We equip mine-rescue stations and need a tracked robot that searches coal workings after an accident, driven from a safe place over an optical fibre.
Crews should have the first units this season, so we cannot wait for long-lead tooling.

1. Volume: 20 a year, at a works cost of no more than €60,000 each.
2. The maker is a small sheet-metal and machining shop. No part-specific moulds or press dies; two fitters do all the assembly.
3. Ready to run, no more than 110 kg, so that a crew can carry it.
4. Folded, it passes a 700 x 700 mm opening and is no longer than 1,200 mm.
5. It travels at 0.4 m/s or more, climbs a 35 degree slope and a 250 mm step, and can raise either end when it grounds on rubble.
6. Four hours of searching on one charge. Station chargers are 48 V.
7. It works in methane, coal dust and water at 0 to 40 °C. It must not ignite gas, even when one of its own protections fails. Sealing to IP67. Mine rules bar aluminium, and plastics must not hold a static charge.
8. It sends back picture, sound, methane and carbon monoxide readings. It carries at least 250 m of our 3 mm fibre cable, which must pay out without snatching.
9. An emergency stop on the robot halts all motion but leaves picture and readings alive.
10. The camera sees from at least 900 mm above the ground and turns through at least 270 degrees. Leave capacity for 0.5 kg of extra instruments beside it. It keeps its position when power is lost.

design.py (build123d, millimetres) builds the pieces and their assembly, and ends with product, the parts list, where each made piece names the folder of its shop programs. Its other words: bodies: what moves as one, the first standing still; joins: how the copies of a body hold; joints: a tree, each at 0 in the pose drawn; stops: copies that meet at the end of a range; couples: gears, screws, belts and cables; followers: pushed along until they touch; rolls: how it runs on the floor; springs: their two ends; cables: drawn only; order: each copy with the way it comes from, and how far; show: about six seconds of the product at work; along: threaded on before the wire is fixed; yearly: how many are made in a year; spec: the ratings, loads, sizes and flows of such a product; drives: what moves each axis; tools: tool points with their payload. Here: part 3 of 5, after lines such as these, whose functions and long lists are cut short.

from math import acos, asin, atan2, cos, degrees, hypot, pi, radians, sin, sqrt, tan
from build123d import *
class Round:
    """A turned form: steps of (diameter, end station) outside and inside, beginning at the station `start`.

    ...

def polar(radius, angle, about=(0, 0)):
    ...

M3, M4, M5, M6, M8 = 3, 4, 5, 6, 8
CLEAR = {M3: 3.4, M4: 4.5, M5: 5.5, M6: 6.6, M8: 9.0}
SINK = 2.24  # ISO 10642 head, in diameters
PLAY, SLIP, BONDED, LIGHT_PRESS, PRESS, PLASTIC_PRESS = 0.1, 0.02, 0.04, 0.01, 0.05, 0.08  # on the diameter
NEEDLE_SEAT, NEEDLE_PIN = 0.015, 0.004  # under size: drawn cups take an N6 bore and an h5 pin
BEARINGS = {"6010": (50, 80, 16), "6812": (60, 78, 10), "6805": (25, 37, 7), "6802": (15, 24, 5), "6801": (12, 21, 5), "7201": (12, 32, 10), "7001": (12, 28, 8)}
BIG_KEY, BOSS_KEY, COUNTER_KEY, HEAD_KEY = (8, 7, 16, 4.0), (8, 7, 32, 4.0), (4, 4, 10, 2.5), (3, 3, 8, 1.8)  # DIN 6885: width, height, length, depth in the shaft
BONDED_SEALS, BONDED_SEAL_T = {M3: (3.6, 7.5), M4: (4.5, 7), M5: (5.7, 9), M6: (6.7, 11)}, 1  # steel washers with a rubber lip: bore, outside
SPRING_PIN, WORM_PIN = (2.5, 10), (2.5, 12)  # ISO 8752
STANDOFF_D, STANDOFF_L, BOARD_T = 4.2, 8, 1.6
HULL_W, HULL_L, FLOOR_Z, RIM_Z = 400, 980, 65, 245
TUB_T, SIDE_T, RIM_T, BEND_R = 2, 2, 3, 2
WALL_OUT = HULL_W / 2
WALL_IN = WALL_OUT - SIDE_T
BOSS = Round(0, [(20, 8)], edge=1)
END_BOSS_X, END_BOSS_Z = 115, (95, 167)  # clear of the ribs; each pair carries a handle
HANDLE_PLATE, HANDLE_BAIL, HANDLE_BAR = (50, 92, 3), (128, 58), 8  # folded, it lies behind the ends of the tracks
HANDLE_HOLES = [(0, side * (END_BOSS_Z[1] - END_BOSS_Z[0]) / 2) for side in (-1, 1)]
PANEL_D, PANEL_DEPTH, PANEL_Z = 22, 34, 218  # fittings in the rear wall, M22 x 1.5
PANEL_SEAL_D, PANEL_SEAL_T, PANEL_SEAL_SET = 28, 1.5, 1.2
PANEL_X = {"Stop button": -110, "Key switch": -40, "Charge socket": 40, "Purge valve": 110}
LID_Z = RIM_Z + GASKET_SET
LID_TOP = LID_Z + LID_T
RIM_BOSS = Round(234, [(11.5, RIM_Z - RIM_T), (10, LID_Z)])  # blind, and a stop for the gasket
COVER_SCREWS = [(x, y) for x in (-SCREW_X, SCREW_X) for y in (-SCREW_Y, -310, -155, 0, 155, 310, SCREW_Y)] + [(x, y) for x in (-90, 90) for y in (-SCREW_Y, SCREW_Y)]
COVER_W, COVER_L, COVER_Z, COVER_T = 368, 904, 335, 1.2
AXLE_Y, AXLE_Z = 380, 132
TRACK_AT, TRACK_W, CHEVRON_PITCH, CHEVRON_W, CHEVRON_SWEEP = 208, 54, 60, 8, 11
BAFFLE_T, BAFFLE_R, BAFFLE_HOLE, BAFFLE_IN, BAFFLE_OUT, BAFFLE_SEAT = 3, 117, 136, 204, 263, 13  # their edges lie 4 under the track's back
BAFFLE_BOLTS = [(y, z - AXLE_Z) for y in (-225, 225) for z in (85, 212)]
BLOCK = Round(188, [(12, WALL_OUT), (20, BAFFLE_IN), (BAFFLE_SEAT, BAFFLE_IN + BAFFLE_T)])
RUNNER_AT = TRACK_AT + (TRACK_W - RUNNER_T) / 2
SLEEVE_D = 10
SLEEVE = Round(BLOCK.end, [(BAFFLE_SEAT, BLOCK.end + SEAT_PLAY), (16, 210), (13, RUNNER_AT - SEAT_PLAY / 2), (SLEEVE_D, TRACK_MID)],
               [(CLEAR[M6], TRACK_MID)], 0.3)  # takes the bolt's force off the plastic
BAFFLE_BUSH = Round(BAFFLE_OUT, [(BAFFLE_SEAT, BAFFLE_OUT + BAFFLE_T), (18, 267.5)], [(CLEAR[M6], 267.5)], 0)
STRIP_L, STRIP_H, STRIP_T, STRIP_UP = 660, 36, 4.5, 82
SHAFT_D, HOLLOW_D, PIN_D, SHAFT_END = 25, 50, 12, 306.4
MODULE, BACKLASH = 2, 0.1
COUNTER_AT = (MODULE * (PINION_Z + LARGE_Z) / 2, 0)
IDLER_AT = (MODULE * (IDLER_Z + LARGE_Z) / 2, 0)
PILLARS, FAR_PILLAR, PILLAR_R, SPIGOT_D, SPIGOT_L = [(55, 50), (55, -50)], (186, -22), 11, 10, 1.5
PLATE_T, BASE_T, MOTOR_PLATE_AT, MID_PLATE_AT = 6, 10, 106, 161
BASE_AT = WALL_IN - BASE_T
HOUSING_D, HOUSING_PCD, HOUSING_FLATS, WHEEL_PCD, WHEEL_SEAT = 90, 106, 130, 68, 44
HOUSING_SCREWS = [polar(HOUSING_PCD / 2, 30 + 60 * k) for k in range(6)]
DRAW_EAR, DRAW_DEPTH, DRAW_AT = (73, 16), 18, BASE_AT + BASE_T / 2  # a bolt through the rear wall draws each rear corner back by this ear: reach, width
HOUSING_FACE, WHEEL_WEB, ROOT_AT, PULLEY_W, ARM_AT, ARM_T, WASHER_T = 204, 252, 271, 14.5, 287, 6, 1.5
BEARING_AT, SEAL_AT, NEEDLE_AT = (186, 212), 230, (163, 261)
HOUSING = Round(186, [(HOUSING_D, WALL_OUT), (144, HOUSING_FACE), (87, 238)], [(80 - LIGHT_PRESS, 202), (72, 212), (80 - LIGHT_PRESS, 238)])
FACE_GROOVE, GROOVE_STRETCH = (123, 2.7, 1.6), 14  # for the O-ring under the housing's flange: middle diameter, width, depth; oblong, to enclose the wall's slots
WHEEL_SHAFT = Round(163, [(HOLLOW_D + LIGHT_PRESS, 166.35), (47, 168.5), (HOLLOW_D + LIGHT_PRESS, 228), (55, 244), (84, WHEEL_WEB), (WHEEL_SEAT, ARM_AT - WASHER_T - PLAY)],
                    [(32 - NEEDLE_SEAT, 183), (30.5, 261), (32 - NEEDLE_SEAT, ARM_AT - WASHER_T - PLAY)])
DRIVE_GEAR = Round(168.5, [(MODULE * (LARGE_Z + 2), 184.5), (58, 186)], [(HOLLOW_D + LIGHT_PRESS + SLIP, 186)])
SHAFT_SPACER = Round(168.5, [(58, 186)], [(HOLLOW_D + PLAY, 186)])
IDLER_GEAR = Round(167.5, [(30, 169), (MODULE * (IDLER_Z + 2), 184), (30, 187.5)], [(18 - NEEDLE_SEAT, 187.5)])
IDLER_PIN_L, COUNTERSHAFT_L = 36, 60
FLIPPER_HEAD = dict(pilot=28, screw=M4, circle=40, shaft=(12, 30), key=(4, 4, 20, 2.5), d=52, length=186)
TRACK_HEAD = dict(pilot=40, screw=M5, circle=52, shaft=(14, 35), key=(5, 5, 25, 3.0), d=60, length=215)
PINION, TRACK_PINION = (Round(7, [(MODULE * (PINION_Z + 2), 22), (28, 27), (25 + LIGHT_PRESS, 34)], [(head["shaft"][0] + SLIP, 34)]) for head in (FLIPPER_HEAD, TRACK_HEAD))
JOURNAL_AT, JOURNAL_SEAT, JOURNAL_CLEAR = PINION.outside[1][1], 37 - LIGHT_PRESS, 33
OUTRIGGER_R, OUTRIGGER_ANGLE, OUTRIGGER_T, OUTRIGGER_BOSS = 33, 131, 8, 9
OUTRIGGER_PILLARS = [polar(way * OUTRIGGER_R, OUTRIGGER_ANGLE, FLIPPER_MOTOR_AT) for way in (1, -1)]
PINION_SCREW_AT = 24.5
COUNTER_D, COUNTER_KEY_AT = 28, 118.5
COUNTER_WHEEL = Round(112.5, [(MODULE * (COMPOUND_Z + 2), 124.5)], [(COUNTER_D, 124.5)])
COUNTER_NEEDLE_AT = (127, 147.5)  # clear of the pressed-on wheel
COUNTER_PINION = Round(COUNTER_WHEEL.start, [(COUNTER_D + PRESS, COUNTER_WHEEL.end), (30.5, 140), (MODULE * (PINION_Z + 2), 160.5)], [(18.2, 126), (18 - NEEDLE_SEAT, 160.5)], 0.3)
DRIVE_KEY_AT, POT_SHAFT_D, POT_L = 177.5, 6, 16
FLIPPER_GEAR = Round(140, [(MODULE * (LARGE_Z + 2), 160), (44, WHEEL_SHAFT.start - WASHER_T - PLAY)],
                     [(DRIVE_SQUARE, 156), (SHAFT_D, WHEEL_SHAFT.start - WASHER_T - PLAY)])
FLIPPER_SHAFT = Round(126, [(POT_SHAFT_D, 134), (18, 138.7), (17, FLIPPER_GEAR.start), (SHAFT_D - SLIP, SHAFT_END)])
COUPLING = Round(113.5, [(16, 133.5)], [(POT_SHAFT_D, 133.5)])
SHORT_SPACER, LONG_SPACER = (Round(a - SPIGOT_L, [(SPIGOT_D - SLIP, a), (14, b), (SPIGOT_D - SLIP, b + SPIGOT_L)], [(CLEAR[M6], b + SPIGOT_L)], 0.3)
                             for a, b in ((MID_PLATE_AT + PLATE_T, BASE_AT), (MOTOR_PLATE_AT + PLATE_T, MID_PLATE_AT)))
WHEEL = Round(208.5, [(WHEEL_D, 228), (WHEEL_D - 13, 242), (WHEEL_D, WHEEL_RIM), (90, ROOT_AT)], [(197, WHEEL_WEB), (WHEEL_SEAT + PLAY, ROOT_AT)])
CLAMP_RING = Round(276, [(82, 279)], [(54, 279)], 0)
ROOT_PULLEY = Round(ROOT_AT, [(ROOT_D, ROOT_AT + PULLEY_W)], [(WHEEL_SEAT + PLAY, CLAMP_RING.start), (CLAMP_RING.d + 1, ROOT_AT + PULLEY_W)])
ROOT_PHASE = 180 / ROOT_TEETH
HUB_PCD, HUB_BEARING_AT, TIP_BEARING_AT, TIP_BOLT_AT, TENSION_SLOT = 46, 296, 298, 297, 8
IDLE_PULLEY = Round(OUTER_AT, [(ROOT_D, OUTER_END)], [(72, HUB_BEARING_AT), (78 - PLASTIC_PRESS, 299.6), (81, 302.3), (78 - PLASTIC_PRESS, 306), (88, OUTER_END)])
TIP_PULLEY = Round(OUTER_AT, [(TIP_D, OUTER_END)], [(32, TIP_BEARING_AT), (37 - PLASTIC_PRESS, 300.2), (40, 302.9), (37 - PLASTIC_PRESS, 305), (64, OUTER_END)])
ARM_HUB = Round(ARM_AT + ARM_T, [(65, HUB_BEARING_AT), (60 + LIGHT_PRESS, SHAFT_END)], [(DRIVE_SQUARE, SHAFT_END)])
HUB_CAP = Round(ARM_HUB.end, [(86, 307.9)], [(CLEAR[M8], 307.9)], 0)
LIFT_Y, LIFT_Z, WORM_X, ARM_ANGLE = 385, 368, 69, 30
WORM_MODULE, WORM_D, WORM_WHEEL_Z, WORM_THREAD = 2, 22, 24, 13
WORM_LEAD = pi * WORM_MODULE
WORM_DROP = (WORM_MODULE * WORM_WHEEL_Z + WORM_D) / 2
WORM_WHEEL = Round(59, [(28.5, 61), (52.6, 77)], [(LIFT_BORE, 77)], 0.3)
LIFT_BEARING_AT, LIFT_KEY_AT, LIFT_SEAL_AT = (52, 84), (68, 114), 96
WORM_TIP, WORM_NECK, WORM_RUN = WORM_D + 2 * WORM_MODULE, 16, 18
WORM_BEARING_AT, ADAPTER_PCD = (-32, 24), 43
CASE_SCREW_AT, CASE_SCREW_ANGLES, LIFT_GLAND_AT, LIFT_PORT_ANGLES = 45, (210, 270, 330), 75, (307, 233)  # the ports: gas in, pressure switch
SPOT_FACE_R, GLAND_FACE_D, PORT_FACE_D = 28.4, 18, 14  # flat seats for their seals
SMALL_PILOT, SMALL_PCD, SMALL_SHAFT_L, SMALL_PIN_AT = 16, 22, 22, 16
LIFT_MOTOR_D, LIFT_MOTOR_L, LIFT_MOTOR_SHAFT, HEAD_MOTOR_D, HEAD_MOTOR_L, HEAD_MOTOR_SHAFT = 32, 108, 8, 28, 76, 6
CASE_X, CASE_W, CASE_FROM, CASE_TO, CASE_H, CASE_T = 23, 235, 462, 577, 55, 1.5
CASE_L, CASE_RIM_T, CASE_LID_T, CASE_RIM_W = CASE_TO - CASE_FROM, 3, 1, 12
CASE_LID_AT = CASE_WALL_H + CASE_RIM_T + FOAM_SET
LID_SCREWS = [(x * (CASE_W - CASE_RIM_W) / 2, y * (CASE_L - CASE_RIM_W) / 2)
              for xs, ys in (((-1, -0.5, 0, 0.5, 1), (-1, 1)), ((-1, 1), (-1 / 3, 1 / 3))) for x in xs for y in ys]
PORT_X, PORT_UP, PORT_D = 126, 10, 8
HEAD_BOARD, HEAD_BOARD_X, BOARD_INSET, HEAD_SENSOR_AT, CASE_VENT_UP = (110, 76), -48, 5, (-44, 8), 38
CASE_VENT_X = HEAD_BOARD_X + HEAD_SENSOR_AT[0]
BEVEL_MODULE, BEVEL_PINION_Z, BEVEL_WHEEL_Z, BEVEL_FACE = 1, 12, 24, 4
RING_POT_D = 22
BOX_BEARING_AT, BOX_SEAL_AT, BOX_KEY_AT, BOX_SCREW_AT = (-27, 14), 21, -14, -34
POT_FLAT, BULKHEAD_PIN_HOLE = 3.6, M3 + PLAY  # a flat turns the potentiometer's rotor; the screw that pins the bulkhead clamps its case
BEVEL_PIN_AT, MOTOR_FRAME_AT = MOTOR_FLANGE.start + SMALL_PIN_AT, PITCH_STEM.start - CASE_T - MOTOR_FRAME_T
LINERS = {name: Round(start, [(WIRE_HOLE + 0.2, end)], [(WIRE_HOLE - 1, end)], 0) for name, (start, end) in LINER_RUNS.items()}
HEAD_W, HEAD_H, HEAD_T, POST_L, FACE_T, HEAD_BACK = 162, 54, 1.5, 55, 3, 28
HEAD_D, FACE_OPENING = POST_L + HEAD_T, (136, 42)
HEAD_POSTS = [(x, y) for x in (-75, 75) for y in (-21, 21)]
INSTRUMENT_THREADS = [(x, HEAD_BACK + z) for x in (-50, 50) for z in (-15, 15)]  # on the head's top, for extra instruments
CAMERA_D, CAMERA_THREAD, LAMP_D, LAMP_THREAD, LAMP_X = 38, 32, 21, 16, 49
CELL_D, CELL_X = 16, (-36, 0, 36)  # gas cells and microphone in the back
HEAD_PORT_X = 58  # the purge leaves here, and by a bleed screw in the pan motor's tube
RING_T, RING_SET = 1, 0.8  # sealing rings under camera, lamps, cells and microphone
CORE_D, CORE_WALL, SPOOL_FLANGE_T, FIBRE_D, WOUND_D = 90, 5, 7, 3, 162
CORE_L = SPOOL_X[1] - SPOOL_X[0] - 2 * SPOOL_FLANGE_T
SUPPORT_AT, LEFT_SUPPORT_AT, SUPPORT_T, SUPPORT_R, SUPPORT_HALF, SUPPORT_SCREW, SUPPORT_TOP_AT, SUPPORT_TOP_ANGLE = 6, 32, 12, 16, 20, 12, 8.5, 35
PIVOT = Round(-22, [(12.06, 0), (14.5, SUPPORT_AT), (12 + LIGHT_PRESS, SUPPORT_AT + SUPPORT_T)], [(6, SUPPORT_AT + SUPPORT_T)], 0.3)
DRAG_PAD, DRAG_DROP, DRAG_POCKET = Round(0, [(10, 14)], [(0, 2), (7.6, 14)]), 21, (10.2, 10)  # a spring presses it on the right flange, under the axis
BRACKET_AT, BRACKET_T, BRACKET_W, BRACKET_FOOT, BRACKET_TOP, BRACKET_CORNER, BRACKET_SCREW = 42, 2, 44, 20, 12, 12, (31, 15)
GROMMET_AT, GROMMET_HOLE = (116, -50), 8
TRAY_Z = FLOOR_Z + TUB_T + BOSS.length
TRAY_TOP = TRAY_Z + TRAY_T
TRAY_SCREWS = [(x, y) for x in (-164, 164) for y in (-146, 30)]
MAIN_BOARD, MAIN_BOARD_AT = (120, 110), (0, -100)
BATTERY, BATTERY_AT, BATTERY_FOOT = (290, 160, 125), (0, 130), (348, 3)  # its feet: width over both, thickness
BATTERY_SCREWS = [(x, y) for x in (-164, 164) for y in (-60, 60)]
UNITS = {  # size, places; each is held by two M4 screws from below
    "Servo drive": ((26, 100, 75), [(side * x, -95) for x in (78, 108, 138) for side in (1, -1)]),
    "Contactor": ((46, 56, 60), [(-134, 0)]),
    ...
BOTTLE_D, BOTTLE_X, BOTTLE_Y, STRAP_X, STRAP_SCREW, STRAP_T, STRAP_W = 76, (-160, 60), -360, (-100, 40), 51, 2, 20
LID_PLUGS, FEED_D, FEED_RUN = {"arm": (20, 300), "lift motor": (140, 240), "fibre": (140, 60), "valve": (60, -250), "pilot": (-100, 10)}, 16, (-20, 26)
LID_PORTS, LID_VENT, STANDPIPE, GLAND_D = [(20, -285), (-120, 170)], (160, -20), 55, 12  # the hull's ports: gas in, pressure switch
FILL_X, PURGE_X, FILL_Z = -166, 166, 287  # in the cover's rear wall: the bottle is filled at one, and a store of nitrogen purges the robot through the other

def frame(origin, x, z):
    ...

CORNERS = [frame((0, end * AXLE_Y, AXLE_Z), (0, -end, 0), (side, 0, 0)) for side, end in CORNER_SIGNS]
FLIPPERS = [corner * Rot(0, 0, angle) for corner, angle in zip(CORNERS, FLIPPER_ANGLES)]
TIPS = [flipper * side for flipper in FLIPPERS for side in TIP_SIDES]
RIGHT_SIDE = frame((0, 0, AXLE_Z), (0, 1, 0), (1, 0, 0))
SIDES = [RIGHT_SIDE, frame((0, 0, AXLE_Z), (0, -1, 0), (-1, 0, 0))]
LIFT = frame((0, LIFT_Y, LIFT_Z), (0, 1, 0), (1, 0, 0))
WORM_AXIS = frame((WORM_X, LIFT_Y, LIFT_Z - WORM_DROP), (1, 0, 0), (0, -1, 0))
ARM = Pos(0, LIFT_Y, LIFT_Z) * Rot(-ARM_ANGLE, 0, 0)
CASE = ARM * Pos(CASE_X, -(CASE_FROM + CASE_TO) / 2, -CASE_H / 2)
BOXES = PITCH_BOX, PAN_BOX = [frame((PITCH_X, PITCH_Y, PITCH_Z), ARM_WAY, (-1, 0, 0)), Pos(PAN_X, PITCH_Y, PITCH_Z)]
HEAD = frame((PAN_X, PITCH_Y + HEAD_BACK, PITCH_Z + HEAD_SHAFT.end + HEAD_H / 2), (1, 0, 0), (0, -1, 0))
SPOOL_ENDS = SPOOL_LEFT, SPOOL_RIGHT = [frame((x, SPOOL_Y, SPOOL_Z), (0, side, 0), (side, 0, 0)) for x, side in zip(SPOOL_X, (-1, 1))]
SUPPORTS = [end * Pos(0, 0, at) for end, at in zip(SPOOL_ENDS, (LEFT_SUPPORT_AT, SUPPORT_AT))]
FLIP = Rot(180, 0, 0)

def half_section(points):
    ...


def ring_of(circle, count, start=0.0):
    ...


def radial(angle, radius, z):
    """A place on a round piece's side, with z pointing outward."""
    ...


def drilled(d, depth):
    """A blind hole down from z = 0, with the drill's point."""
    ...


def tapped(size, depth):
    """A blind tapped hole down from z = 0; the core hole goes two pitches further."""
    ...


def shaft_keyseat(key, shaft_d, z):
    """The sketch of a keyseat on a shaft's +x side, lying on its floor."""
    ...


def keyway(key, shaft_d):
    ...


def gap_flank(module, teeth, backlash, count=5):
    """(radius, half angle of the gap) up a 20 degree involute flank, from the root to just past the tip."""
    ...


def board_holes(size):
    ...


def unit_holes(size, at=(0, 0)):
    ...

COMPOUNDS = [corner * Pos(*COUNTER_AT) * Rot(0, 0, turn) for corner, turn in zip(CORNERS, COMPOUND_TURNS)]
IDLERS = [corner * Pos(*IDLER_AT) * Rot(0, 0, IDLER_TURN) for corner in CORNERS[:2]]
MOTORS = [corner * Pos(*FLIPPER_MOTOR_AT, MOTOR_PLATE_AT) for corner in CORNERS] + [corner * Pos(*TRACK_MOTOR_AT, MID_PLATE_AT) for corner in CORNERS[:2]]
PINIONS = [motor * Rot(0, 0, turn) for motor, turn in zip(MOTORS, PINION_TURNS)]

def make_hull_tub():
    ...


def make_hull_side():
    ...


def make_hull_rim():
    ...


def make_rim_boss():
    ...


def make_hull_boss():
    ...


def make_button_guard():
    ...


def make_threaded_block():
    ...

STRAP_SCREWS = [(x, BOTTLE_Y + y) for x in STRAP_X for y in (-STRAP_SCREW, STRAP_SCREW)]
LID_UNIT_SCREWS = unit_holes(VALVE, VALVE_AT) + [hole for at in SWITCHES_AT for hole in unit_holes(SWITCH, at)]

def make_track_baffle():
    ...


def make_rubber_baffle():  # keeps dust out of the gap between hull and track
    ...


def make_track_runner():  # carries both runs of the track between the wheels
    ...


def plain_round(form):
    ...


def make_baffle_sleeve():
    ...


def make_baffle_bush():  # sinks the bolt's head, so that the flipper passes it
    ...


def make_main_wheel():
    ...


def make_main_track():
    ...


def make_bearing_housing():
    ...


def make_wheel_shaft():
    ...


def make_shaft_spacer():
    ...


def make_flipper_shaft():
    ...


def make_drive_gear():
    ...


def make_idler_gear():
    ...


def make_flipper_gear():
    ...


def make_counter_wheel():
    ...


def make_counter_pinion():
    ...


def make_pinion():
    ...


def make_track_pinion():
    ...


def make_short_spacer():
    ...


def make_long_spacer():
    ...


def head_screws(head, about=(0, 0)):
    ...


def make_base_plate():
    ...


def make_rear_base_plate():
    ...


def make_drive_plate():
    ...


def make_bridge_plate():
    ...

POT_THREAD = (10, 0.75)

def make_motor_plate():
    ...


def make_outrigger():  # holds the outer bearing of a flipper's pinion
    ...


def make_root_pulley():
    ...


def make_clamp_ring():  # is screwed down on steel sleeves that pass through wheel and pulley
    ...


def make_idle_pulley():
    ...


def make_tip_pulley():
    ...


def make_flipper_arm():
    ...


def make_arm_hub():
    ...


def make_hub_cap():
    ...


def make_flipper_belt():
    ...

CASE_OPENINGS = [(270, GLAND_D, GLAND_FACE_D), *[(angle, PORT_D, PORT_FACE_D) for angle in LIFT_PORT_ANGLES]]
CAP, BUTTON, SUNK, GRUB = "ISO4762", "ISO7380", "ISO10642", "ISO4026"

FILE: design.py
CAP_HEAD = {M3: 5.5, M4: 7, M5: 8.5, M6: 10, M8: 13}
BUTTON_HEAD = {M3: 5.7, M4: 7.6, M5: 9.5, M6: 10.5, M8: 14}
SCREWS = {  # those without a lock nut are set in thread-locking sealant
    "Housing screw": (CAP, M6, 16), "Pillar bolt": (CAP, M6, 90), "Far bolt": (CAP, M6, 35), "Wheel screw": (CAP, M6, 35), "Gearhead screw": (SUNK, M4, 12),
    "Track motor screw": (SUNK, M5, 16), "Outrigger bolt": (CAP, M6, 35), "Draw bolt": (CAP, M5, 50), "Box cap screw": (GRUB, M3, 3), "Rotor screw": (GRUB, M3, 4),
    "Pinion screw": (GRUB, M4, 6), "Hub screw": (BUTTON, M5, 20), "End screw": (BUTTON, M8, 12), "Tip bolt": (CAP, M8, 25),
    "Baffle bolt": (SUNK, M6, 70), "Cover screw": (BUTTON, M5, 10), "Tray screw": (BUTTON, M6, 8), "Battery screw": (BUTTON, M6, 10), "Unit screw": (BUTTON, M4, 8),
    "Board screw": (CAP, M3, 6), "Strap screw": (BUTTON, M4, 12), "Valve screw": (BUTTON, M4, 8), "Foot screw": (BUTTON, M4, 12), "Cap screw": (BUTTON, M4, 6),
    "Motor case screw": (BUTTON, M3, 8), "Cup screw": (CAP, M3, 8), "Lift motor screw": (CAP, M3, 10),
    "Lid screw": (BUTTON, M3, 6), "Stem screw": (CAP, M3, 40), "Flange screw": (SUNK, M3, 10), "Head motor screw": (CAP, M3, 12), "Neck screw": (SUNK, M3, 10),
    "Bulkhead screw": (GRUB, M3, 8), "Tube screw": (GRUB, M3, 3), "Post screw": (BUTTON, M3, 8), "Support screw": (BUTTON, M5, 10),
    "Support set screw": (GRUB, M4, 5), "Bracket screw": (BUTTON, M4, 10), "Handle screw": (BUTTON, M6, 10),
}


def make_screw(standard, size, length):
    r, tip = size / 2, 0.12 * size
    head = {
        CAP: [(r, 0), (CAP_HEAD[size] / 2, 0), (CAP_HEAD[size] / 2, 0.9 * size), (0.45 * CAP_HEAD[size], size), (0, size)],
        BUTTON: [(r, 0), (BUTTON_HEAD[size] / 2, 0), (BUTTON_HEAD[size] / 2, 0.1 * size), (0.39 * BUTTON_HEAD[size], 0.37 * size), (0.22 * BUTTON_HEAD[size], 0.55 * size), (0, 0.55 * size)],
        SUNK: [(r, r - SINK * r), (SINK * r, 0), (0, 0)],
        GRUB: [(r, 0), (0, 0)],
    }[standard]
    with BuildPart() as screw:
        revolve(half_section([(0, -length), (r - tip, -length), (r, tip - length), *head]), Axis.Z)
        with BuildSketch(Plane.XY.offset(head[-1][1])):
            RegularPolygon({CAP: 0.4, GRUB: 0.25}.get(standard, 0.31) * size, 6, major_radius=False)
        extrude(amount=-0.4 * size, mode=Mode.SUBTRACT)
    return screw.part


NUTS = {  # name in the catalogue, thread, pitch, across flats, height
    "Tip nut": ("ISO7040 M8", M8, 1.25, 13, 6.8), "Small nut": ("ISO10511 M4", M4, 0.7, 7, 3.2), "Gland nut": ("ISO4035 M12x1.5", GLAND_D, 1.5, 18, 6),
    "Port nut": ("ISO4035 M8x0.75", PORT_D, 0.75, 13, 4), "Panel nut": ("lock nut M22 x 1.5", PANEL_D, 1.5, 27, 5), "Sensor nut": ("lock nut M16 x 1.5", CELL_D, 1.5, 19, 4),
    "Camera nut": ("lock nut M32 x 1.5", CAMERA_THREAD, 1.5, 36, 4), "Feed-through nut": ("lock nut M16 x 1.5", FEED_D, 1.5, 19, 4),
}


LOCK_COLLARS = {"Tip nut": 2.4, "Small nut": 1.8}  # with the nylon ring


def make_nut(thread, across, height, collar=0):
    with BuildPart() as nut:
        with BuildSketch():
            RegularPolygon(across / 2, 6, major_radius=False)
            Circle(thread / 2, mode=Mode.SUBTRACT)
        extrude(amount=height)
        if collar:
            revolve(half_section([(thread / 2, height), (0.47 * across, height), (0.4 * across, height + collar), (thread / 2, height + collar)]), Axis.Z)
    return nut.part


def make_ring(bore, outside, width, edge=0.3):
    return plain_round(Round(0, [(outside, width)], [(bore, width)], edge))


# The bearings of lift and worm are open ones, so that grease and nitrogen pass; the others are sealed
BEARING_PLACES = {"Wheel bearing": "6010", "Hub bearing": "6812", "Tip bearing": "6805", "Lift bearing": "6805", "Worm front bearing": "7201", "Worm rear bearing": "7001",
                  "Box front bearing": "6802", "Box rear bearing": "6801", "Spool bearing": "6801", "Pinion bearing": "6805"}


def make_bearing_rings(number):
    bore, outside, width = BEARINGS[number]
    race = bore + 0.32 * (outside - bore)
    return make_ring(bore, race, width), make_ring(race + 0.2, outside, width)


SEALS = {"Wheel seal": (55, 80, 8), "Flipper seal": (25, 32, 4), "Lift seal": (36, 47, 7), "Box seal": (17, 24, 4)}
NEEDLES = {"Shaft needle bearing": (25, 32, 20), "Gear needle bearing": (12, 18, 12)}
CIRCLIPS = {"Wheel circlip": (50, 47, 58, 2), "Flipper circlip": (18, 17, 21.8, 1.2), "Box circlip": (12, 11.5, 14.8, 1), "Worm circlip": (12, 11.5, 14.8, 1)}  # shaft, groove, outside, thickness
O_RINGS = {"Cap O-ring": (50, 2), "Case O-ring": (48, 2), "Boss O-ring": (35, 1.5), "Box O-ring": (32, 1), "Hub O-ring": (77, 2), "Tip O-ring": (36, 2)}
HOUSING_O_RING = (130, 2)
FLAT_RINGS = {"Camera seal": (CAMERA_THREAD, CAMERA_D), "Sensor seal": (CELL_D, LAMP_D)}
SEAL_WASHERS = {"Housing washer": M6, "Draw washer": M5, "Plate washer": M4, "Lid washer": M3, "Post washer": M3}


def make_seal(shaft, outside, width):
    r, wall = shaft / 2 - 0.1, (outside - shaft) / 8
    with BuildPart() as seal:
        revolve(half_section([(r, 0.3 * width), (r + wall, 0), (r + 1.6 * wall, 0), (r + 1.6 * wall, 0.7 * width), (outside / 2 - wall, 0.7 * width),
                              (outside / 2 - wall, 0), (outside / 2, 0), (outside / 2, width), (r + 0.6 * wall, width)]), Axis.Z)
    return seal.part


def make_circlip(shaft, groove, outside, thickness):
    with BuildPart() as clip:
        with BuildSketch():
            Circle(outside / 2)
            Circle(groove / 2, mode=Mode.SUBTRACT)
            Rectangle(shaft / 8, outside, align=(Align.CENTER, Align.MIN), mode=Mode.SUBTRACT)
        extrude(amount=thickness)
    return clip.part


def make_o_ring(bore, cord):
    with BuildPart() as ring:
        Torus((bore + cord) / 2, cord / 2)
    return ring.part


def make_housing_o_ring():  # as it lies in its oblong groove
    with BuildSketch() as course:
        SlotCenterToCenter(GROOVE_STRETCH, FACE_GROOVE[0])
    with BuildPart() as ring:
        with BuildSketch(Plane(course.wire() @ 0, z_dir=course.wire() % 0)):
            Circle(HOUSING_O_RING[1] / 2)
        sweep(path=course.wire())
    return ring.part


def make_key(key):
    with BuildPart() as bar:
        with BuildSketch():
            SlotOverall(key[2], key[0])
        extrude(amount=key[1])
    return bar.part


def make_dowel(d, length):
    return plain_round(Round(0, [(d, length)], edge=d / 12))


def make_flipper_motor():  # planetary head, motor, brake and encoder behind the face z = 0
    d, length = FLIPPER_HEAD["d"], FLIPPER_HEAD["length"]
    with BuildPart() as motor:
        add(stack(-length, [(42, 12 - length), (48, 32 - length), (d, 0), (FLIPPER_HEAD["pilot"], 3)], [(0, -20), (FLIPPER_HEAD["shaft"][0] + PLAY, 3)], 1))
        with Locations(*head_screws(FLIPPER_HEAD)):
            add(tapped(M4, 8), mode=Mode.SUBTRACT)
    return motor.part


def make_track_motor():  # the same, with a motor in a square frame
    d, length = TRACK_HEAD["d"], TRACK_HEAD["length"]
    with BuildPart() as motor:
        add(stack(-length, [(d - 4, -66), (d, 0), (TRACK_HEAD["pilot"], 3)], [(0, -20), (TRACK_HEAD["shaft"][0] + PLAY, 3)], 1))
        with BuildSketch(Plane.XY.offset(-60)):
            RectangleRounded(d, d, 8)
        extrude(amount=80 - length)
        with Locations(*head_screws(TRACK_HEAD)):
            add(tapped(M5, 12), mode=Mode.SUBTRACT)
    return motor.part


def make_gearmotor_shaft(head):
    d, length = head["shaft"]
    with BuildPart() as shaft:
        with Locations((0, 0, -19.9)):
            Cylinder(d / 2, length + 19.9, align=(Align.CENTER, Align.CENTER, Align.MIN))
        extrude(shaft_keyseat(head["key"], d, (PINION.start + length) / 2), head["key"][1])
    return shaft.part


def make_small_motor(d, length, shaft_d):
    with BuildPart() as motor:
        revolve(Pos(0, 0, -length) * Round(-length, [(d - 6, 10 - length), (d - 2, -36), (d, 0), (SMALL_PILOT - 0.05, 2)], [(0, -10), (shaft_d + PLAY, 2)]).section(), Axis.Z)
        with PolarLocations(SMALL_PCD / 2, 4):
            add(tapped(M3, 6), mode=Mode.SUBTRACT)
    return motor.part


def make_small_motor_shaft(d):
    with BuildPart() as shaft:
        with Locations((0, 0, -9.9)):
            Cylinder(d / 2, SMALL_SHAFT_L + 9.9, align=(Align.CENTER, Align.CENTER, Align.MIN))
        with Locations(radial(0, 0, SMALL_PIN_AT)):
            Hole(SPRING_PIN[0] / 2)
    return shaft.part


def stack(start, outside, inside=(), edge=0.5):
    """A round bought piece whose origin is the face that it is mounted by."""
    form = Round(start, outside, inside, edge)
    with BuildPart() as piece:
        revolve(form.at * form.section(), Axis.Z)
    return piece.part

def make_potentiometer():
    return stack(-POT_L, [(22, 0), (POT_THREAD[0], PLATE_T)], [(0, -8), (POT_SHAFT_D + PLAY, PLATE_T)])


def make_potentiometer_shaft():
    return stack(-7.9, [(POT_SHAFT_D, 15)])


def make_ring_potentiometer():
    return stack(-37, [(RING_POT_D, -28.5)], [(9, -36.2), (12.4, -28.5)])


def make_ring_potentiometer_rotor():
    with BuildPart() as rotor:
        with BuildSketch(Plane.XY.offset(-36.1)):
            Circle(6.1)
            Circle(4 + SLIP, mode=Mode.SUBTRACT)
            with Locations((POT_FLAT + SLIP, 0)):
                Rectangle(1, 5, align=(Align.MIN, Align.CENTER))
        extrude(amount=6.5)
    return rotor.part


def bevel_gear(teeth, mate, hub):
    """Stub straight bevel teeth, the apex at the origin and the gear below it; the first tooth points along +x."""
    r, deep = BEVEL_MODULE * teeth / 2, BEVEL_MODULE * mate / 2
    cone = hypot(r, deep)
    toe = 1 - BEVEL_FACE / cone
    heel = lambda up: (r + up * deep / cone, -deep + up * r / cone)  # on the back cone, up from the pitch line
    tip, root = heel(0.8 * BEVEL_MODULE), heel(-1.25 * BEVEL_MODULE)
    side = [(heel(q - r * cone / deep), half * cone / deep) for q, half in gap_flank(BEVEL_MODULE, teeth * cone / deep, 0.15, 4)]
    rays = [polar(q / -z, way * half) for way in (1, -1) for (q, z), half in side[::way]]
    gap = Solid.make_loft([Wire.make_polygon([(x * down, y * down, -down) for x, y in rays]) for down in (-0.8 * toe * tip[1], 1 - root[1])], True)
    with BuildPart() as gear:
        revolve(half_section([(0, toe * root[1]), (toe * root[0], toe * root[1]), (toe * tip[0], toe * tip[1]), tip, heel(-1.5 * BEVEL_MODULE), *hub]), Axis.Z)
        with PolarLocations(0, teeth, 180 / teeth):
            add(gap, mode=Mode.SUBTRACT)
    return gear.part


def make_bevel_wheel():
    with BuildPart() as wheel:
        add(bevel_gear(BEVEL_WHEEL_Z, BEVEL_PINION_Z, [(10, -7.4), (10, -19.5), (7.25, -19.5), (7.25, -22), (0, -22)]))
        Hole((PIN_D + LIGHT_PRESS + SLIP) / 2)
        extrude(keyway(HEAD_KEY, 12), -30, mode=Mode.SUBTRACT)
    return wheel.part


def make_bevel_pinion():
    with BuildPart() as pinion:
        add(bevel_gear(BEVEL_PINION_Z, BEVEL_WHEEL_Z, [(4.6, -14), (6, -14), (6, -26), (0, -26)]))
        with Locations(Pos(0, 0, -26) * FLIP):
            add(drilled(HEAD_MOTOR_SHAFT + SLIP, 11.2), mode=Mode.SUBTRACT)
        with Locations(radial(0, 0, BEVEL_PIN_AT)):
            Hole(SPRING_PIN[0] / 2)
    return pinion.part


def worm_flank(aside, way):
    """One flank of the gap that the worm sweeps out of its wheel, `aside` from the wheel's middle plane; from the root to past the tip."""
    pitch_r, crest, past = WORM_MODULE * WORM_WHEEL_Z / 2, sqrt((WORM_TIP / 2) ** 2 - aside ** 2), WORM_WHEEL.d / 2 + 0.6
    half = lambda v: WORM_LEAD / 4 + BACKLASH / 2 - (hypot(v, aside) - WORM_D / 2) * tan(radians(20))
    rack = [(WORM_DROP - v, half(v) + way * atan2(aside, v) * WORM_LEAD / (2 * pi)) for v in (crest - k / 10 for k in range(60))]
    turn = lambda r: max(run * (acos(up / r) - sqrt(r * r - up * up) / pitch_r) + along / pitch_r for up, along in rack if up <= r for run in (1, -1))
    root = WORM_DROP - crest
    return [polar(r, way * degrees(turn(max(r, root + 0.5)))) for r in (root - 0.5 + (past - root + 0.5) * k / 5 for k in range(6))]


def make_worm_wheel():  # throated, so that the worm bears along a line
    middle, reach = WORM_WHEEL.z(WORM_X), WORM_WHEEL.end - WORM_X + 0.5
    with BuildPart() as gap:
        for aside in (reach * k / 3 for k in range(-3, 4)):
            flanks = [worm_flank(aside, way) for way in (1, -1)]
            with BuildSketch(Plane.XY.offset(middle + aside)):
                with BuildLine():
                    for flank, end in zip(flanks, (0, -1)):
                        Spline(*flank)
                        Line(flanks[0][end], flanks[1][end])
                make_face()
        loft()
    with BuildPart() as wheel:
        revolve(WORM_WHEEL.section(), Axis.Z)
        with Locations((0, 0, middle)):
            Torus(WORM_DROP, WORM_D / 2 - WORM_MODULE, mode=Mode.SUBTRACT)
        with PolarLocations(0, WORM_WHEEL_Z, 180 / WORM_WHEEL_Z):
            add(gap.part, mode=Mode.SUBTRACT)
        extrude(keyway(BIG_KEY, SHAFT_D), WORM_WHEEL.length, mode=Mode.SUBTRACT)
    return wheel.part


def make_camera():
    return stack(-32, [(30, -8), (CAMERA_THREAD, 0), (CAMERA_D, 2)], [(0, -1), (12, 0), (20, 1), (30, 2)])


def make_lamp():
    return stack(-24, [(14, -8), (LAMP_THREAD, 0), (LAMP_D, 1.5), (LAMP_D - 3, 4, 13), (13, 5, 5)])


def make_gas_cell():
    return stack(-12, [(CELL_D, 0), (22, 6), (16, 9)])


def make_post():
    with BuildPart() as post:
        with BuildSketch():
            RegularPolygon(2.75, 6, major_radius=False)
        extrude(amount=POST_L)
        with Locations(FLIP, Pos(0, 0, POST_L)):
            add(tapped(M3, 8), mode=Mode.SUBTRACT)
    return post.part


def make_gland():
    with BuildPart() as gland:
        add(stack(-8, [(GLAND_D, 5.5), (16.7, 16), (16.7, 22, 12)], [(6.5, 22)]))
        add(make_nut(GLAND_D, 15, 3.5))
    return gland.part


def make_gas_port():
    with BuildPart() as port:
        add(stack(-7, [(PORT_D, 4), (9, 13)], [(4, 13)]))
        add(make_nut(PORT_D, 11, 4))
    return port.part


def make_vent():
    return stack(-14, [(3, -7), (PORT_D, 0), (12, 5)], [(1.5, 3), (0, 5)])


def make_breather():  # its mouth stands clear of water on the sealing plate
    return stack(-14, [(3, -7), (PORT_D, 0), (12, 4), (8, STANDPIPE), (16, STANDPIPE + 8)], [(1.5, STANDPIPE + 5), (0, STANDPIPE + 8)])


def make_bleed_screw():
    return stack(-5, [(M5, 0), (10, 3)])


def make_feed_through():  # with the plugs on both its sides
    return stack(FEED_RUN[0], [(14, -8), (FEED_D, 0), (22, 4), (15, FEED_RUN[1])])


def make_fill_coupling():
    return stack(-16, [(8, -9), (GLAND_D, 0), (17, 4), (13, 12)], [(4, -9), (0, 12)])


def make_blind_standoff():
    with BuildPart() as standoff:
        Cylinder(STANDOFF_D / 2, STANDOFF_L, align=(Align.CENTER, Align.CENTER, Align.MIN))
        with Locations((0, 0, STANDOFF_L)):
            add(tapped(M3, 5.5), mode=Mode.SUBTRACT)
    return standoff.part


def make_grommet():
    return stack(-COVER_T - 2, [(GROMMET_HOLE - 1, -COVER_T - 0.5, 9.2), (9.2, -COVER_T), (GROMMET_HOLE, 0), (11, 1.5)], [(FIBRE_D + 0.5, 1.5)], 0.3)


PANEL_HEADS = {"Stop button": [(29, 4), (18, 12), (30, 17), (30, 22, 20)], "Key switch": [(29, 4), (20, 11)], "Charge socket": [(29, 3), (26, 16)], "Purge valve": [(28, 6), (22, 14)]}


def make_panel_fitting(name):
    return stack(-PANEL_DEPTH, [(20, -10), (PANEL_D, 0), *PANEL_HEADS[name]], [(6, 14)] if name == "Purge valve" else ())


def make_carrying_handle():  # as its spring holds it, folded
    width, height, thickness = HANDLE_PLATE
    with BuildPart() as handle:
        with BuildSketch():
            RectangleRounded(width, height, 5)
        extrude(amount=thickness)
        with BuildSketch(Plane.XY.offset(thickness)):
            RectangleRounded(*HANDLE_BAIL, 12)
            RectangleRounded(HANDLE_BAIL[0] - 2 * HANDLE_BAR, HANDLE_BAIL[1] - 2 * HANDLE_BAR, 5, mode=Mode.SUBTRACT)
        extrude(amount=HANDLE_BAR)
        with Locations(*HANDLE_HOLES):
            Hole(CLEAR[M6] / 2)
    return handle.part


def make_rotary_joint():
    return stack(22.1, [(20, BRACKET_AT), (PORT_D, 52)], [(8.1, 32), (FIBRE_D + 0.2, 52)])


def make_rotary_joint_rotor():
    return stack(-2, [(PIVOT.inside[0][0] - SLIP, PIVOT.end), (12, 22), (8, 31.9)], [(FIBRE_D + 0.2, 31.9)], 0.3)


def make_drag_screw():  # locks the spool for transport
    return stack(0, [(M4, 25), (7, 28), (13, 34)])


def make_fibre_winding():
    turns, r = 2 * round(CORE_L / (4 * FIBRE_D)), WOUND_D / 2
    with BuildPart() as winding:
        with BuildSketch(Plane.XZ):
            with BuildLine():
                Polyline((r, 0), (CORE_D / 2, 0), (CORE_D / 2, CORE_L), (r, CORE_L))
                Spline(*[(r - 0.8 * (k % 2), k * CORE_L / turns) for k in range(turns + 1)])
            make_face()
        revolve(axis=Axis.Z)
    return winding.part


PLUG_H = 8


def make_unit(size, holes):
    """A boxed unit with tapped holes in its floor and a socket at each end of its top."""
    with BuildPart() as unit:
        with BuildSketch():
            RectangleRounded(*size[:2], 2)
        extrude(amount=size[2])
        with BuildSketch(Plane.XY.offset(size[2])) as sockets:
            with Locations(*unit_holes(size)):
                Rectangle(min(size[0] - 2, 46), 13)
        extrude(amount=PLUG_H)
        with BuildSketch(Plane.XY.offset(size[2] + PLUG_H)):
            with Locations(*unit_holes(size)):
                RectangleRounded(min(size[0] - 5, 43), 10, 2)
        extrude(amount=2 - PLUG_H, mode=Mode.SUBTRACT)
        for at in holes:
            add(Pos(*at) * FLIP * tapped(M4, 2 * M4), mode=Mode.SUBTRACT)
    return unit.part


def make_battery():  # screwed down by its feet, so that it lifts out alone
    with BuildPart() as battery:
        add(make_unit(BATTERY, []))
        with BuildSketch():
            RectangleRounded(BATTERY_FOOT[0], BATTERY[1] - 10, 4)
        extrude(amount=BATTERY_FOOT[1])
        with Locations(*BATTERY_SCREWS):
            Hole(CLEAR[M6] / 2)
    return battery.part


def make_bottle():  # with its hand valve and pressure reducer
    length = BOTTLE_X[1] - BOTTLE_X[0]
    return stack(0, [(BOTTLE_D - 16, 8, BOTTLE_D), (BOTTLE_D, length), (BOTTLE_D, length + 14, 60), (60, length + 24, 26), (26, length + 34), (34, length + 52), (16, length + 58), (40, length + 84)])


def make_strap():
    r = BOTTLE_D / 2
    with BuildPart() as strap:
        with BuildSketch(Plane.YZ):
            SlotCenterToCenter(2 * r, BOTTLE_D + 2 * STRAP_T, rotation=90)
            Rectangle(2 * STRAP_SCREW + 18, 2 * STRAP_T)
            SlotCenterToCenter(2 * r, BOTTLE_D, rotation=90, mode=Mode.SUBTRACT)
            split(bisect_by=Plane.XZ, keep=Keep.BOTTOM)
        extrude(amount=STRAP_W / 2, both=True)
        with GridLocations(0, 2 * STRAP_SCREW, 1, 2):
            Hole(CLEAR[M4] / 2)
    return strap.part


def each(places, *inner):
    """Every one of `inner` within every one of `places`."""
    return [place * at for place in places for at in inner]


def spots(points, z, turn=Pos()):
    return [Pos(x, y, z) * turn for x, y in points]


def up(*stations):
    return [Pos(0, 0, z) for z in stations]


def in_groove(steps):
    """The middle of the groove that is the third of these steps."""
    return Pos(0, 0, (steps[1][1] + steps[2][1]) / 2)


def key_seat(key, shaft_d, z):
    return radial(0, shaft_d / 2 - key[3], z)


FRONT, REAR = CORNERS[:2], CORNERS[2:]
END_WALLS = [frame((0, end * HULL_L / 2, 0), (-end, 0, 0), (0, end, 0)) for end in (-1, 1)]
HANDLES = each(END_WALLS, *spots([(x, sum(END_BOSS_Z) / 2) for x in (-END_BOSS_X, END_BOSS_X)], BOSS.length))
PANEL_PLACES = {name: END_WALLS[1] * Pos(-x, PANEL_Z, PANEL_SEAL_SET) for name, x in PANEL_X.items()}
ACROSS = [RIGHT_SIDE, RIGHT_SIDE * Pos(0, 0, -2 * TRACK_AT - TRACK_W)]  # both tracks lie the same way round
BAFFLE_PLACES = [side * Pos(0, 0, at) for side in ACROSS for at in (BAFFLE_IN, BAFFLE_OUT)]
BAFFLE_AXES = each([RIGHT_SIDE], *spots(BAFFLE_BOLTS, 0), *spots(BAFFLE_BOLTS, 0, FLIP))
UNIT_PLACES = {name: spots(places, TRAY_TOP) for name, (size, places) in UNITS.items()}
BOARD_POSTS = [Pos(*MAIN_BOARD_AT, TRAY_Z), CASE * Pos(HEAD_BOARD_X, 0)]
STANDOFFS = [place * Pos(*at) for place, size in zip(BOARD_POSTS, (MAIN_BOARD, HEAD_BOARD)) for at in board_holes(size)]
INSTRUMENT_SEATS = each([HEAD], *[frame((x, HEAD_H / 2 - HEAD_T, z), (1, 0, 0), (0, 1, 0)) for x, z in INSTRUMENT_THREADS])
CASE_FRONT = ARM * frame((0, -CASE_TO, 0), (1, 0, 0), (0, -1, 0))
GLAND, *CASE_PORTS = [WORM_AXIS * radial(angle, SPOT_FACE_R, LIFT_GLAND_AT) for angle, *_ in CASE_OPENINGS]
PORTS = [Pos(*LID_PORTS[0], LID_TOP), CASE_FRONT * Pos(PORT_X, PORT_UP), *CASE_PORTS, Pos(*LID_PORTS[1], LID_TOP), HEAD * Pos(HEAD_PORT_X, 0) * FLIP]
VENT = CASE * frame((CASE_VENT_X, CASE_L / 2, CASE_VENT_UP), (1, 0, 0), (0, 1, 0))
FILL, PURGE = [frame((x, COVER_L / 2, FILL_Z), (1, 0, 0), (0, 1, 0)) for x in (FILL_X, PURGE_X)]
BATTERY_FEET = [(BATTERY_AT[0] + x, BATTERY_AT[1] + y) for x, y in BATTERY_SCREWS]
OUTRIGGERS = each(MOTORS[:4], Pos(0, 0, JOURNAL_AT) * Rot(0, 0, OUTRIGGER_ANGLE))
SPACER_SEATS = [*each(CORNERS, *spots(PILLARS, SHORT_SPACER.start)), *each(FRONT, Pos(*FAR_PILLAR, SHORT_SPACER.start)), *each(CORNERS, *spots(OUTRIGGER_PILLARS, LONG_SPACER.start))]
LENS_SEAT, LAMP_SEATS, CELL_SEATS = HEAD * Pos(0, 0, HEAD_D + FACE_T), each([HEAD], *spots([(-LAMP_X, 0), (LAMP_X, 0)], HEAD_D + FACE_T)), [HEAD * Pos(x, 0) * FLIP for x in CELL_X]
ON_RING, IN_RING = up(RING_SET, (RING_SET - RING_T) / 2)
DRAG = SPOOL_RIGHT * Pos(0, -DRAG_DROP)
PORT_NUTS = [Pos(*LID_PORTS[0], LID_Z) * FLIP, PORTS[1] * Pos(0, 0, -CASE_T) * FLIP, SPOOL_RIGHT * Pos(0, 0, BRACKET_AT + BRACKET_T), Pos(*LID_VENT, LID_Z) * FLIP,
             VENT * Pos(0, 0, -CASE_T) * FLIP, Pos(*LID_PORTS[1], LID_Z) * FLIP, HEAD * Pos(HEAD_PORT_X, 0, HEAD_T)]
WASHER_SEATS = {
    "Housing washer": each(CORNERS, *spots(HOUSING_SCREWS, HOUSING_FACE)), "Draw washer": each(REAR, radial(180, HULL_L / 2 - AXLE_Y, DRAW_AT)),
    "Plate washer": spots(STRAP_SCREWS + LID_UNIT_SCREWS, LID_Z, FLIP),
    "Lid washer": each([CASE], *spots(LID_SCREWS, CASE_LID_AT + CASE_LID_T)), "Post washer": each([HEAD], *spots(HEAD_POSTS, 0, FLIP), *spots(HEAD_POSTS, HEAD_D + FACE_T)),
}
ON_WASHER = Pos(0, 0, BONDED_SEAL_T)
SUPPORT_BEARINGS = [*SUPPORTS, SUPPORTS[1] * Pos(0, 0, SUPPORT_T - BEARINGS["6801"][2])]
BEARING_SEATS = {
    "Wheel bearing": each(CORNERS, *up(*BEARING_AT)), "Hub bearing": each(FLIPPERS, *up(HUB_BEARING_AT)), "Tip bearing": each(TIPS, *up(TIP_BEARING_AT)),
    "Lift bearing": each([LIFT], *up(*LIFT_BEARING_AT)), "Worm rear bearing": each([WORM_AXIS], *up(WORM_BEARING_AT[0])), "Worm front bearing": each([WORM_AXIS], *up(WORM_BEARING_AT[1])),
    "Box rear bearing": each(BOXES, *up(BOX_BEARING_AT[0])), "Box front bearing": each(BOXES, *up(BOX_BEARING_AT[1])), "Spool bearing": SUPPORT_BEARINGS,
    "Pinion bearing": each(MOTORS, *up(JOURNAL_AT)),
}

if __name__ == "__main__":
    screw = {name: make_screw(*size) for name, size in SCREWS.items()}
    nut = {name: make_nut(thread, across, height, LOCK_COLLARS.get(name, 0)) for name, (_, thread, _, across, height) in NUTS.items()}
    rings = {name: make_bearing_rings(number) for name, number in BEARING_PLACES.items()}
    seal = {name: make_seal(*size) for name, size in SEALS.items()}
    needle = {name: make_ring(bore + SLIP, outside, width) for name, (bore, outside, width) in NEEDLES.items()}
    clip = {name: make_circlip(*size) for name, size in CIRCLIPS.items()}
    o_ring = {name: make_o_ring(*size) for name, size in O_RINGS.items()}
    washer = {name: make_ring(*BONDED_SEALS[size], BONDED_SEAL_T, 0) for name, size in SEAL_WASHERS.items()}
    liner = {name: plain_round(form) for name, form in LINERS.items()}
    flat_ring = {name: make_ring(*size, RING_T, 0) for name, size in FLAT_RINGS.items()}
    unit = {name: make_unit(size, unit_holes(size)) for name, (size, _) in UNITS.items()}

    def copies(piece, places, *inner):
        return [place * piece for place in (each(places, *inner) if inner else places)]

    def spring_pins(size, places, station):
        return copies(make_ring(size[0] - 1, *size, 0.2), places, radial(0, 0, station) * Pos(0, 0, -size[1] / 2))

    def bearing(name, ring):
        return copies(rings[name][ring], BEARING_SEATS[name])

    assembly = Compound(children=[
        Pos(0, 0, FLOOR_Z) * make_hull_tub(),  # Hull tub-1
        *copies(make_hull_side(), [RIGHT_SIDE], *up(WALL_IN, -WALL_OUT)),  # Hull side
        Pos(0, 0, RIM_Z - RIM_T) * make_hull_rim(),  # Hull rim-1
        *copies(make_rim_boss(), spots(COVER_SCREWS, RIM_BOSS.start)),  # Rim boss
        *copies(make_hull_boss(), each(END_WALLS, *[Pos(x, z) for x in (-END_BOSS_X, END_BOSS_X) for z in END_BOSS_Z]) + spots(TRAY_SCREWS + BATTERY_FEET, FLOOR_Z + TUB_T)),  # Hull boss
        *copies(make_threaded_block(), BAFFLE_AXES, BLOCK.at),  # Threaded block
        PANEL_PLACES["Stop button"] * Pos(0, 0, -PANEL_SEAL_SET) * make_button_guard(),  # Button guard-1
        PANEL_PLACES["Stop button"] * make_panel_fitting("Stop button"),  # Stop button-1
        PANEL_PLACES["Key switch"] * make_panel_fitting("Key switch"),  # Key switch-1
        PANEL_PLACES["Charge socket"] * make_panel_fitting("Charge socket"),  # Charge socket-1
        PANEL_PLACES["Purge valve"] * make_panel_fitting("Purge valve"),  # Purge valve-1
        *copies(make_ring(PANEL_D, PANEL_SEAL_D, PANEL_SEAL_T, 0), PANEL_PLACES.values(), *up(-(PANEL_SEAL_T + PANEL_SEAL_SET) / 2)),  # Panel seal
        *copies(nut["Panel nut"], PANEL_PLACES.values(), Pos(0, 0, -PANEL_SEAL_SET - TUB_T) * FLIP),  # Panel nut
        *copies(make_carrying_handle(), HANDLES),  # Carrying handle
        *copies(screw["Handle screw"], HANDLES, *spots(HANDLE_HOLES, HANDLE_PLATE[2])),  # Handle screw

        *copies(make_bearing_housing(), CORNERS, HOUSING.at),  # Bearing housing
        *copies(make_housing_o_ring(), CORNERS, *up(WALL_OUT + FACE_GROOVE[2] - HOUSING_O_RING[1] / 2)),  # Housing O-ring
        *copies(washer["Housing washer"], WASHER_SEATS["Housing washer"]),  # Housing washer
        *copies(screw["Housing screw"], WASHER_SEATS["Housing washer"], ON_WASHER),  # Housing screw
        *bearing("Wheel bearing", 0),  # Wheel bearing inner
        *bearing("Wheel bearing", 1),  # Wheel bearing outer
        *copies(seal["Wheel seal"], CORNERS, *up(SEAL_AT)),  # Wheel seal
        *copies(make_base_plate(), FRONT, *up(BASE_AT)),  # Base plate
        *copies(make_rear_base_plate(), REAR, *up(BASE_AT)),  # Rear base plate
        *copies(washer["Draw washer"], WASHER_SEATS["Draw washer"]),  # Draw washer
        *copies(screw["Draw bolt"], WASHER_SEATS["Draw washer"], ON_WASHER),  # Draw bolt
        *copies(make_wheel_shaft(), CORNERS, WHEEL_SHAFT.at),  # Wheel shaft
        *copies(needle["Shaft needle bearing"], CORNERS, *up(*NEEDLE_AT)),  # Shaft needle bearing
        *copies(seal["Flipper seal"], CORNERS, *up(WHEEL_SHAFT.end - SEALS["Flipper seal"][2])),  # Flipper seal
        *copies(make_key(BIG_KEY), FRONT, key_seat(BIG_KEY, HOLLOW_D, DRIVE_KEY_AT)),  # Drive key
        *copies(make_drive_gear(), FRONT, DRIVE_GEAR.at),  # Drive gear
        *copies(make_shaft_spacer(), REAR, SHAFT_SPACER.at),  # Shaft spacer
        *copies(clip["Wheel circlip"], CORNERS, *up(DRIVE_GEAR.start - CIRCLIPS["Wheel circlip"][3])),  # Wheel circlip
        *copies(make_dowel(PIN_D - NEEDLE_PIN, IDLER_PIN_L), FRONT, Pos(*IDLER_AT, WALL_IN - IDLER_PIN_L)),  # Idler pin
        *copies(make_idler_gear(), IDLERS, IDLER_GEAR.at),  # Idler gear
        *copies(make_short_spacer(), SPACER_SEATS),  # Short spacer
        *copies(make_drive_plate(), FRONT, *up(MID_PLATE_AT)),  # Drive plate
        *copies(make_bridge_plate(), REAR, *up(MID_PLATE_AT)),  # Bridge plate
        *copies(screw["Far bolt"], FRONT, Pos(*FAR_PILLAR, MID_PLATE_AT) * FLIP),  # Far bolt
        *copies(make_dowel(PIN_D - NEEDLE_PIN, COUNTERSHAFT_L), CORNERS, Pos(*COUNTER_AT, MOTOR_PLATE_AT)),  # Countershaft
        *copies(make_counter_pinion(), COMPOUNDS, COUNTER_PINION.at),  # Counter pinion
        *copies(make_key(COUNTER_KEY), COMPOUNDS, key_seat(COUNTER_KEY, COUNTER_D, COUNTER_KEY_AT)),  # Counter key
        *copies(make_counter_wheel(), COMPOUNDS, COUNTER_WHEEL.at),  # Counter wheel
        *copies(needle["Gear needle bearing"], each(COMPOUNDS, *up(*COUNTER_NEEDLE_AT)) + each(IDLERS, *up(IDLER_GEAR.start + 3))),  # Gear needle bearing
        *copies(make_flipper_shaft(), FLIPPERS, FLIPPER_SHAFT.at),  # Flipper shaft
        *copies(make_ring(26, 44, WASHER_T, 0), FLIPPERS, *up(FLIPPER_GEAR.end, ARM_AT - WASHER_T)),  # Thrust washer
        *copies(make_flipper_gear(), FLIPPERS, FLIPPER_GEAR.at),  # Flipper gear
        *copies(clip["Flipper circlip"], FLIPPERS, *up(FLIPPER_GEAR.start - CIRCLIPS["Flipper circlip"][3])),  # Flipper circlip
        *copies(make_long_spacer(), CORNERS, *spots(PILLARS, LONG_SPACER.start)),  # Long spacer
        *copies(make_motor_plate(), CORNERS, *up(MOTOR_PLATE_AT)),  # Motor plate
        *copies(screw["Pillar bolt"], CORNERS, *spots(PILLARS, MOTOR_PLATE_AT, FLIP)),  # Pillar bolt
        *copies(make_flipper_motor(), MOTORS[:4]),  # Flipper motor
        *copies(make_gearmotor_shaft(FLIPPER_HEAD), PINIONS[:4]),  # Flipper motor shaft
        *copies(make_track_motor(), MOTORS[4:]),  # Track motor
        *copies(make_gearmotor_shaft(TRACK_HEAD), PINIONS[4:]),  # Track motor shaft
        *copies(screw["Gearhead screw"], MOTORS[:4], *spots(head_screws(FLIPPER_HEAD), PLATE_T)),  # Gearhead screw
        *copies(screw["Track motor screw"], MOTORS[4:], *spots(head_screws(TRACK_HEAD), PLATE_T)),  # Track motor screw
        *copies(make_pinion(), PINIONS[:4], PINION.at),  # Pinion
        *copies(make_track_pinion(), PINIONS[4:], TRACK_PINION.at),  # Track pinion
        *[place * radial(90, head["shaft"][0] / 2 + SCREWS["Pinion screw"][2], PINION_SCREW_AT) * screw["Pinion screw"] for place, head in zip(PINIONS, [FLIPPER_HEAD] * 4 + [TRACK_HEAD] * 2)],  # Pinion screw
        *bearing("Pinion bearing", 0),  # Pinion bearing inner
        *bearing("Pinion bearing", 1),  # Pinion bearing outer
        *copies(make_outrigger(), OUTRIGGERS),  # Outrigger
        *copies(screw["Outrigger bolt"], CORNERS, *spots(OUTRIGGER_PILLARS, MOTOR_PLATE_AT, FLIP)),  # Outrigger bolt
        *copies(make_potentiometer(), CORNERS, *up(MOTOR_PLATE_AT)),  # Potentiometer
        *copies(make_potentiometer_shaft(), FLIPPERS, *up(MOTOR_PLATE_AT)),  # Potentiometer shaft
        *copies(plain_round(COUPLING), FLIPPERS, COUPLING.at),  # Coupling

        *copies(make_rubber_baffle(), SIDES[:1], *up((WALL_OUT + BAFFLE_IN - STRIP_T) / 2, -(WALL_OUT + BAFFLE_IN + STRIP_T) / 2)),  # Rubber baffle
        *copies(make_track_baffle(), BAFFLE_PLACES),  # Track baffle

        *copies(make_baffle_sleeve(), ACROSS, *spots(BAFFLE_BOLTS, SLEEVE.start), *spots(BAFFLE_BOLTS, BAFFLE_OUT, FLIP)),  # Baffle sleeve
        *copies(make_track_runner(), ACROSS, *up(RUNNER_AT)),  # Track runner
        *copies(make_baffle_bush(), BAFFLE_AXES, BAFFLE_BUSH.at),  # Baffle bush
        *copies(screw["Baffle bolt"], BAFFLE_AXES, *up(BAFFLE_BUSH.end)),  # Baffle bolt
        *copies(make_main_wheel(), CORNERS, WHEEL.at),  # Main wheel
        *copies(make_main_track(), ACROSS, Pos(-AXLE_Y, 0, TRACK_AT)),  # Main track

        *copies(make_root_pulley(), CORNERS, ROOT_PULLEY.at * Rot(0, 0, -ROOT_PHASE)),  # Root pulley
        *copies(make_ring(CLEAR[M6], SLEEVE_D, CLAMP_RING.start - WHEEL_WEB), CORNERS, *spots(ring_of(WHEEL_PCD, 6), WHEEL_WEB)),  # Wheel sleeve
        *copies(make_clamp_ring(), CORNERS, CLAMP_RING.at),  # Clamp ring
        *copies(screw["Wheel screw"], CORNERS, *spots(ring_of(WHEEL_PCD, 6), CLAMP_RING.end)),  # Wheel screw
        *copies(make_flipper_arm(), FLIPPERS, *up(ARM_AT)),  # Flipper arm
        *copies(make_flipper_belt(), FLIPPERS, *up(ROOT_AT)),  # Flipper belt
        *copies(make_arm_hub(), FLIPPERS, ARM_HUB.at),  # Arm hub
        *bearing("Hub bearing", 0),  # Hub bearing inner
        *bearing("Hub bearing", 1),  # Hub bearing outer
        *copies(make_idle_pulley(), FLIPPERS, IDLE_PULLEY.at),  # Idle pulley
        *copies(o_ring["Hub O-ring"], FLIPPERS, in_groove(IDLE_PULLEY.inside)),  # Hub O-ring
        *copies(make_hub_cap(), FLIPPERS, HUB_CAP.at),  # Hub cap
        *copies(screw["Hub screw"], FLIPPERS, *spots(ring_of(HUB_PCD, 6, 30), HUB_CAP.end)),  # Hub screw
        *copies(screw["End screw"], FLIPPERS, *up(HUB_CAP.end)),  # End screw
        *copies(make_tip_pulley(), TIPS, TIP_PULLEY.at),  # Tip pulley
        *copies(o_ring["Tip O-ring"], TIPS, in_groove(TIP_PULLEY.inside)),  # Tip O-ring
        *bearing("Tip bearing", 0),  # Tip bearing inner
        *bearing("Tip bearing", 1),  # Tip bearing outer
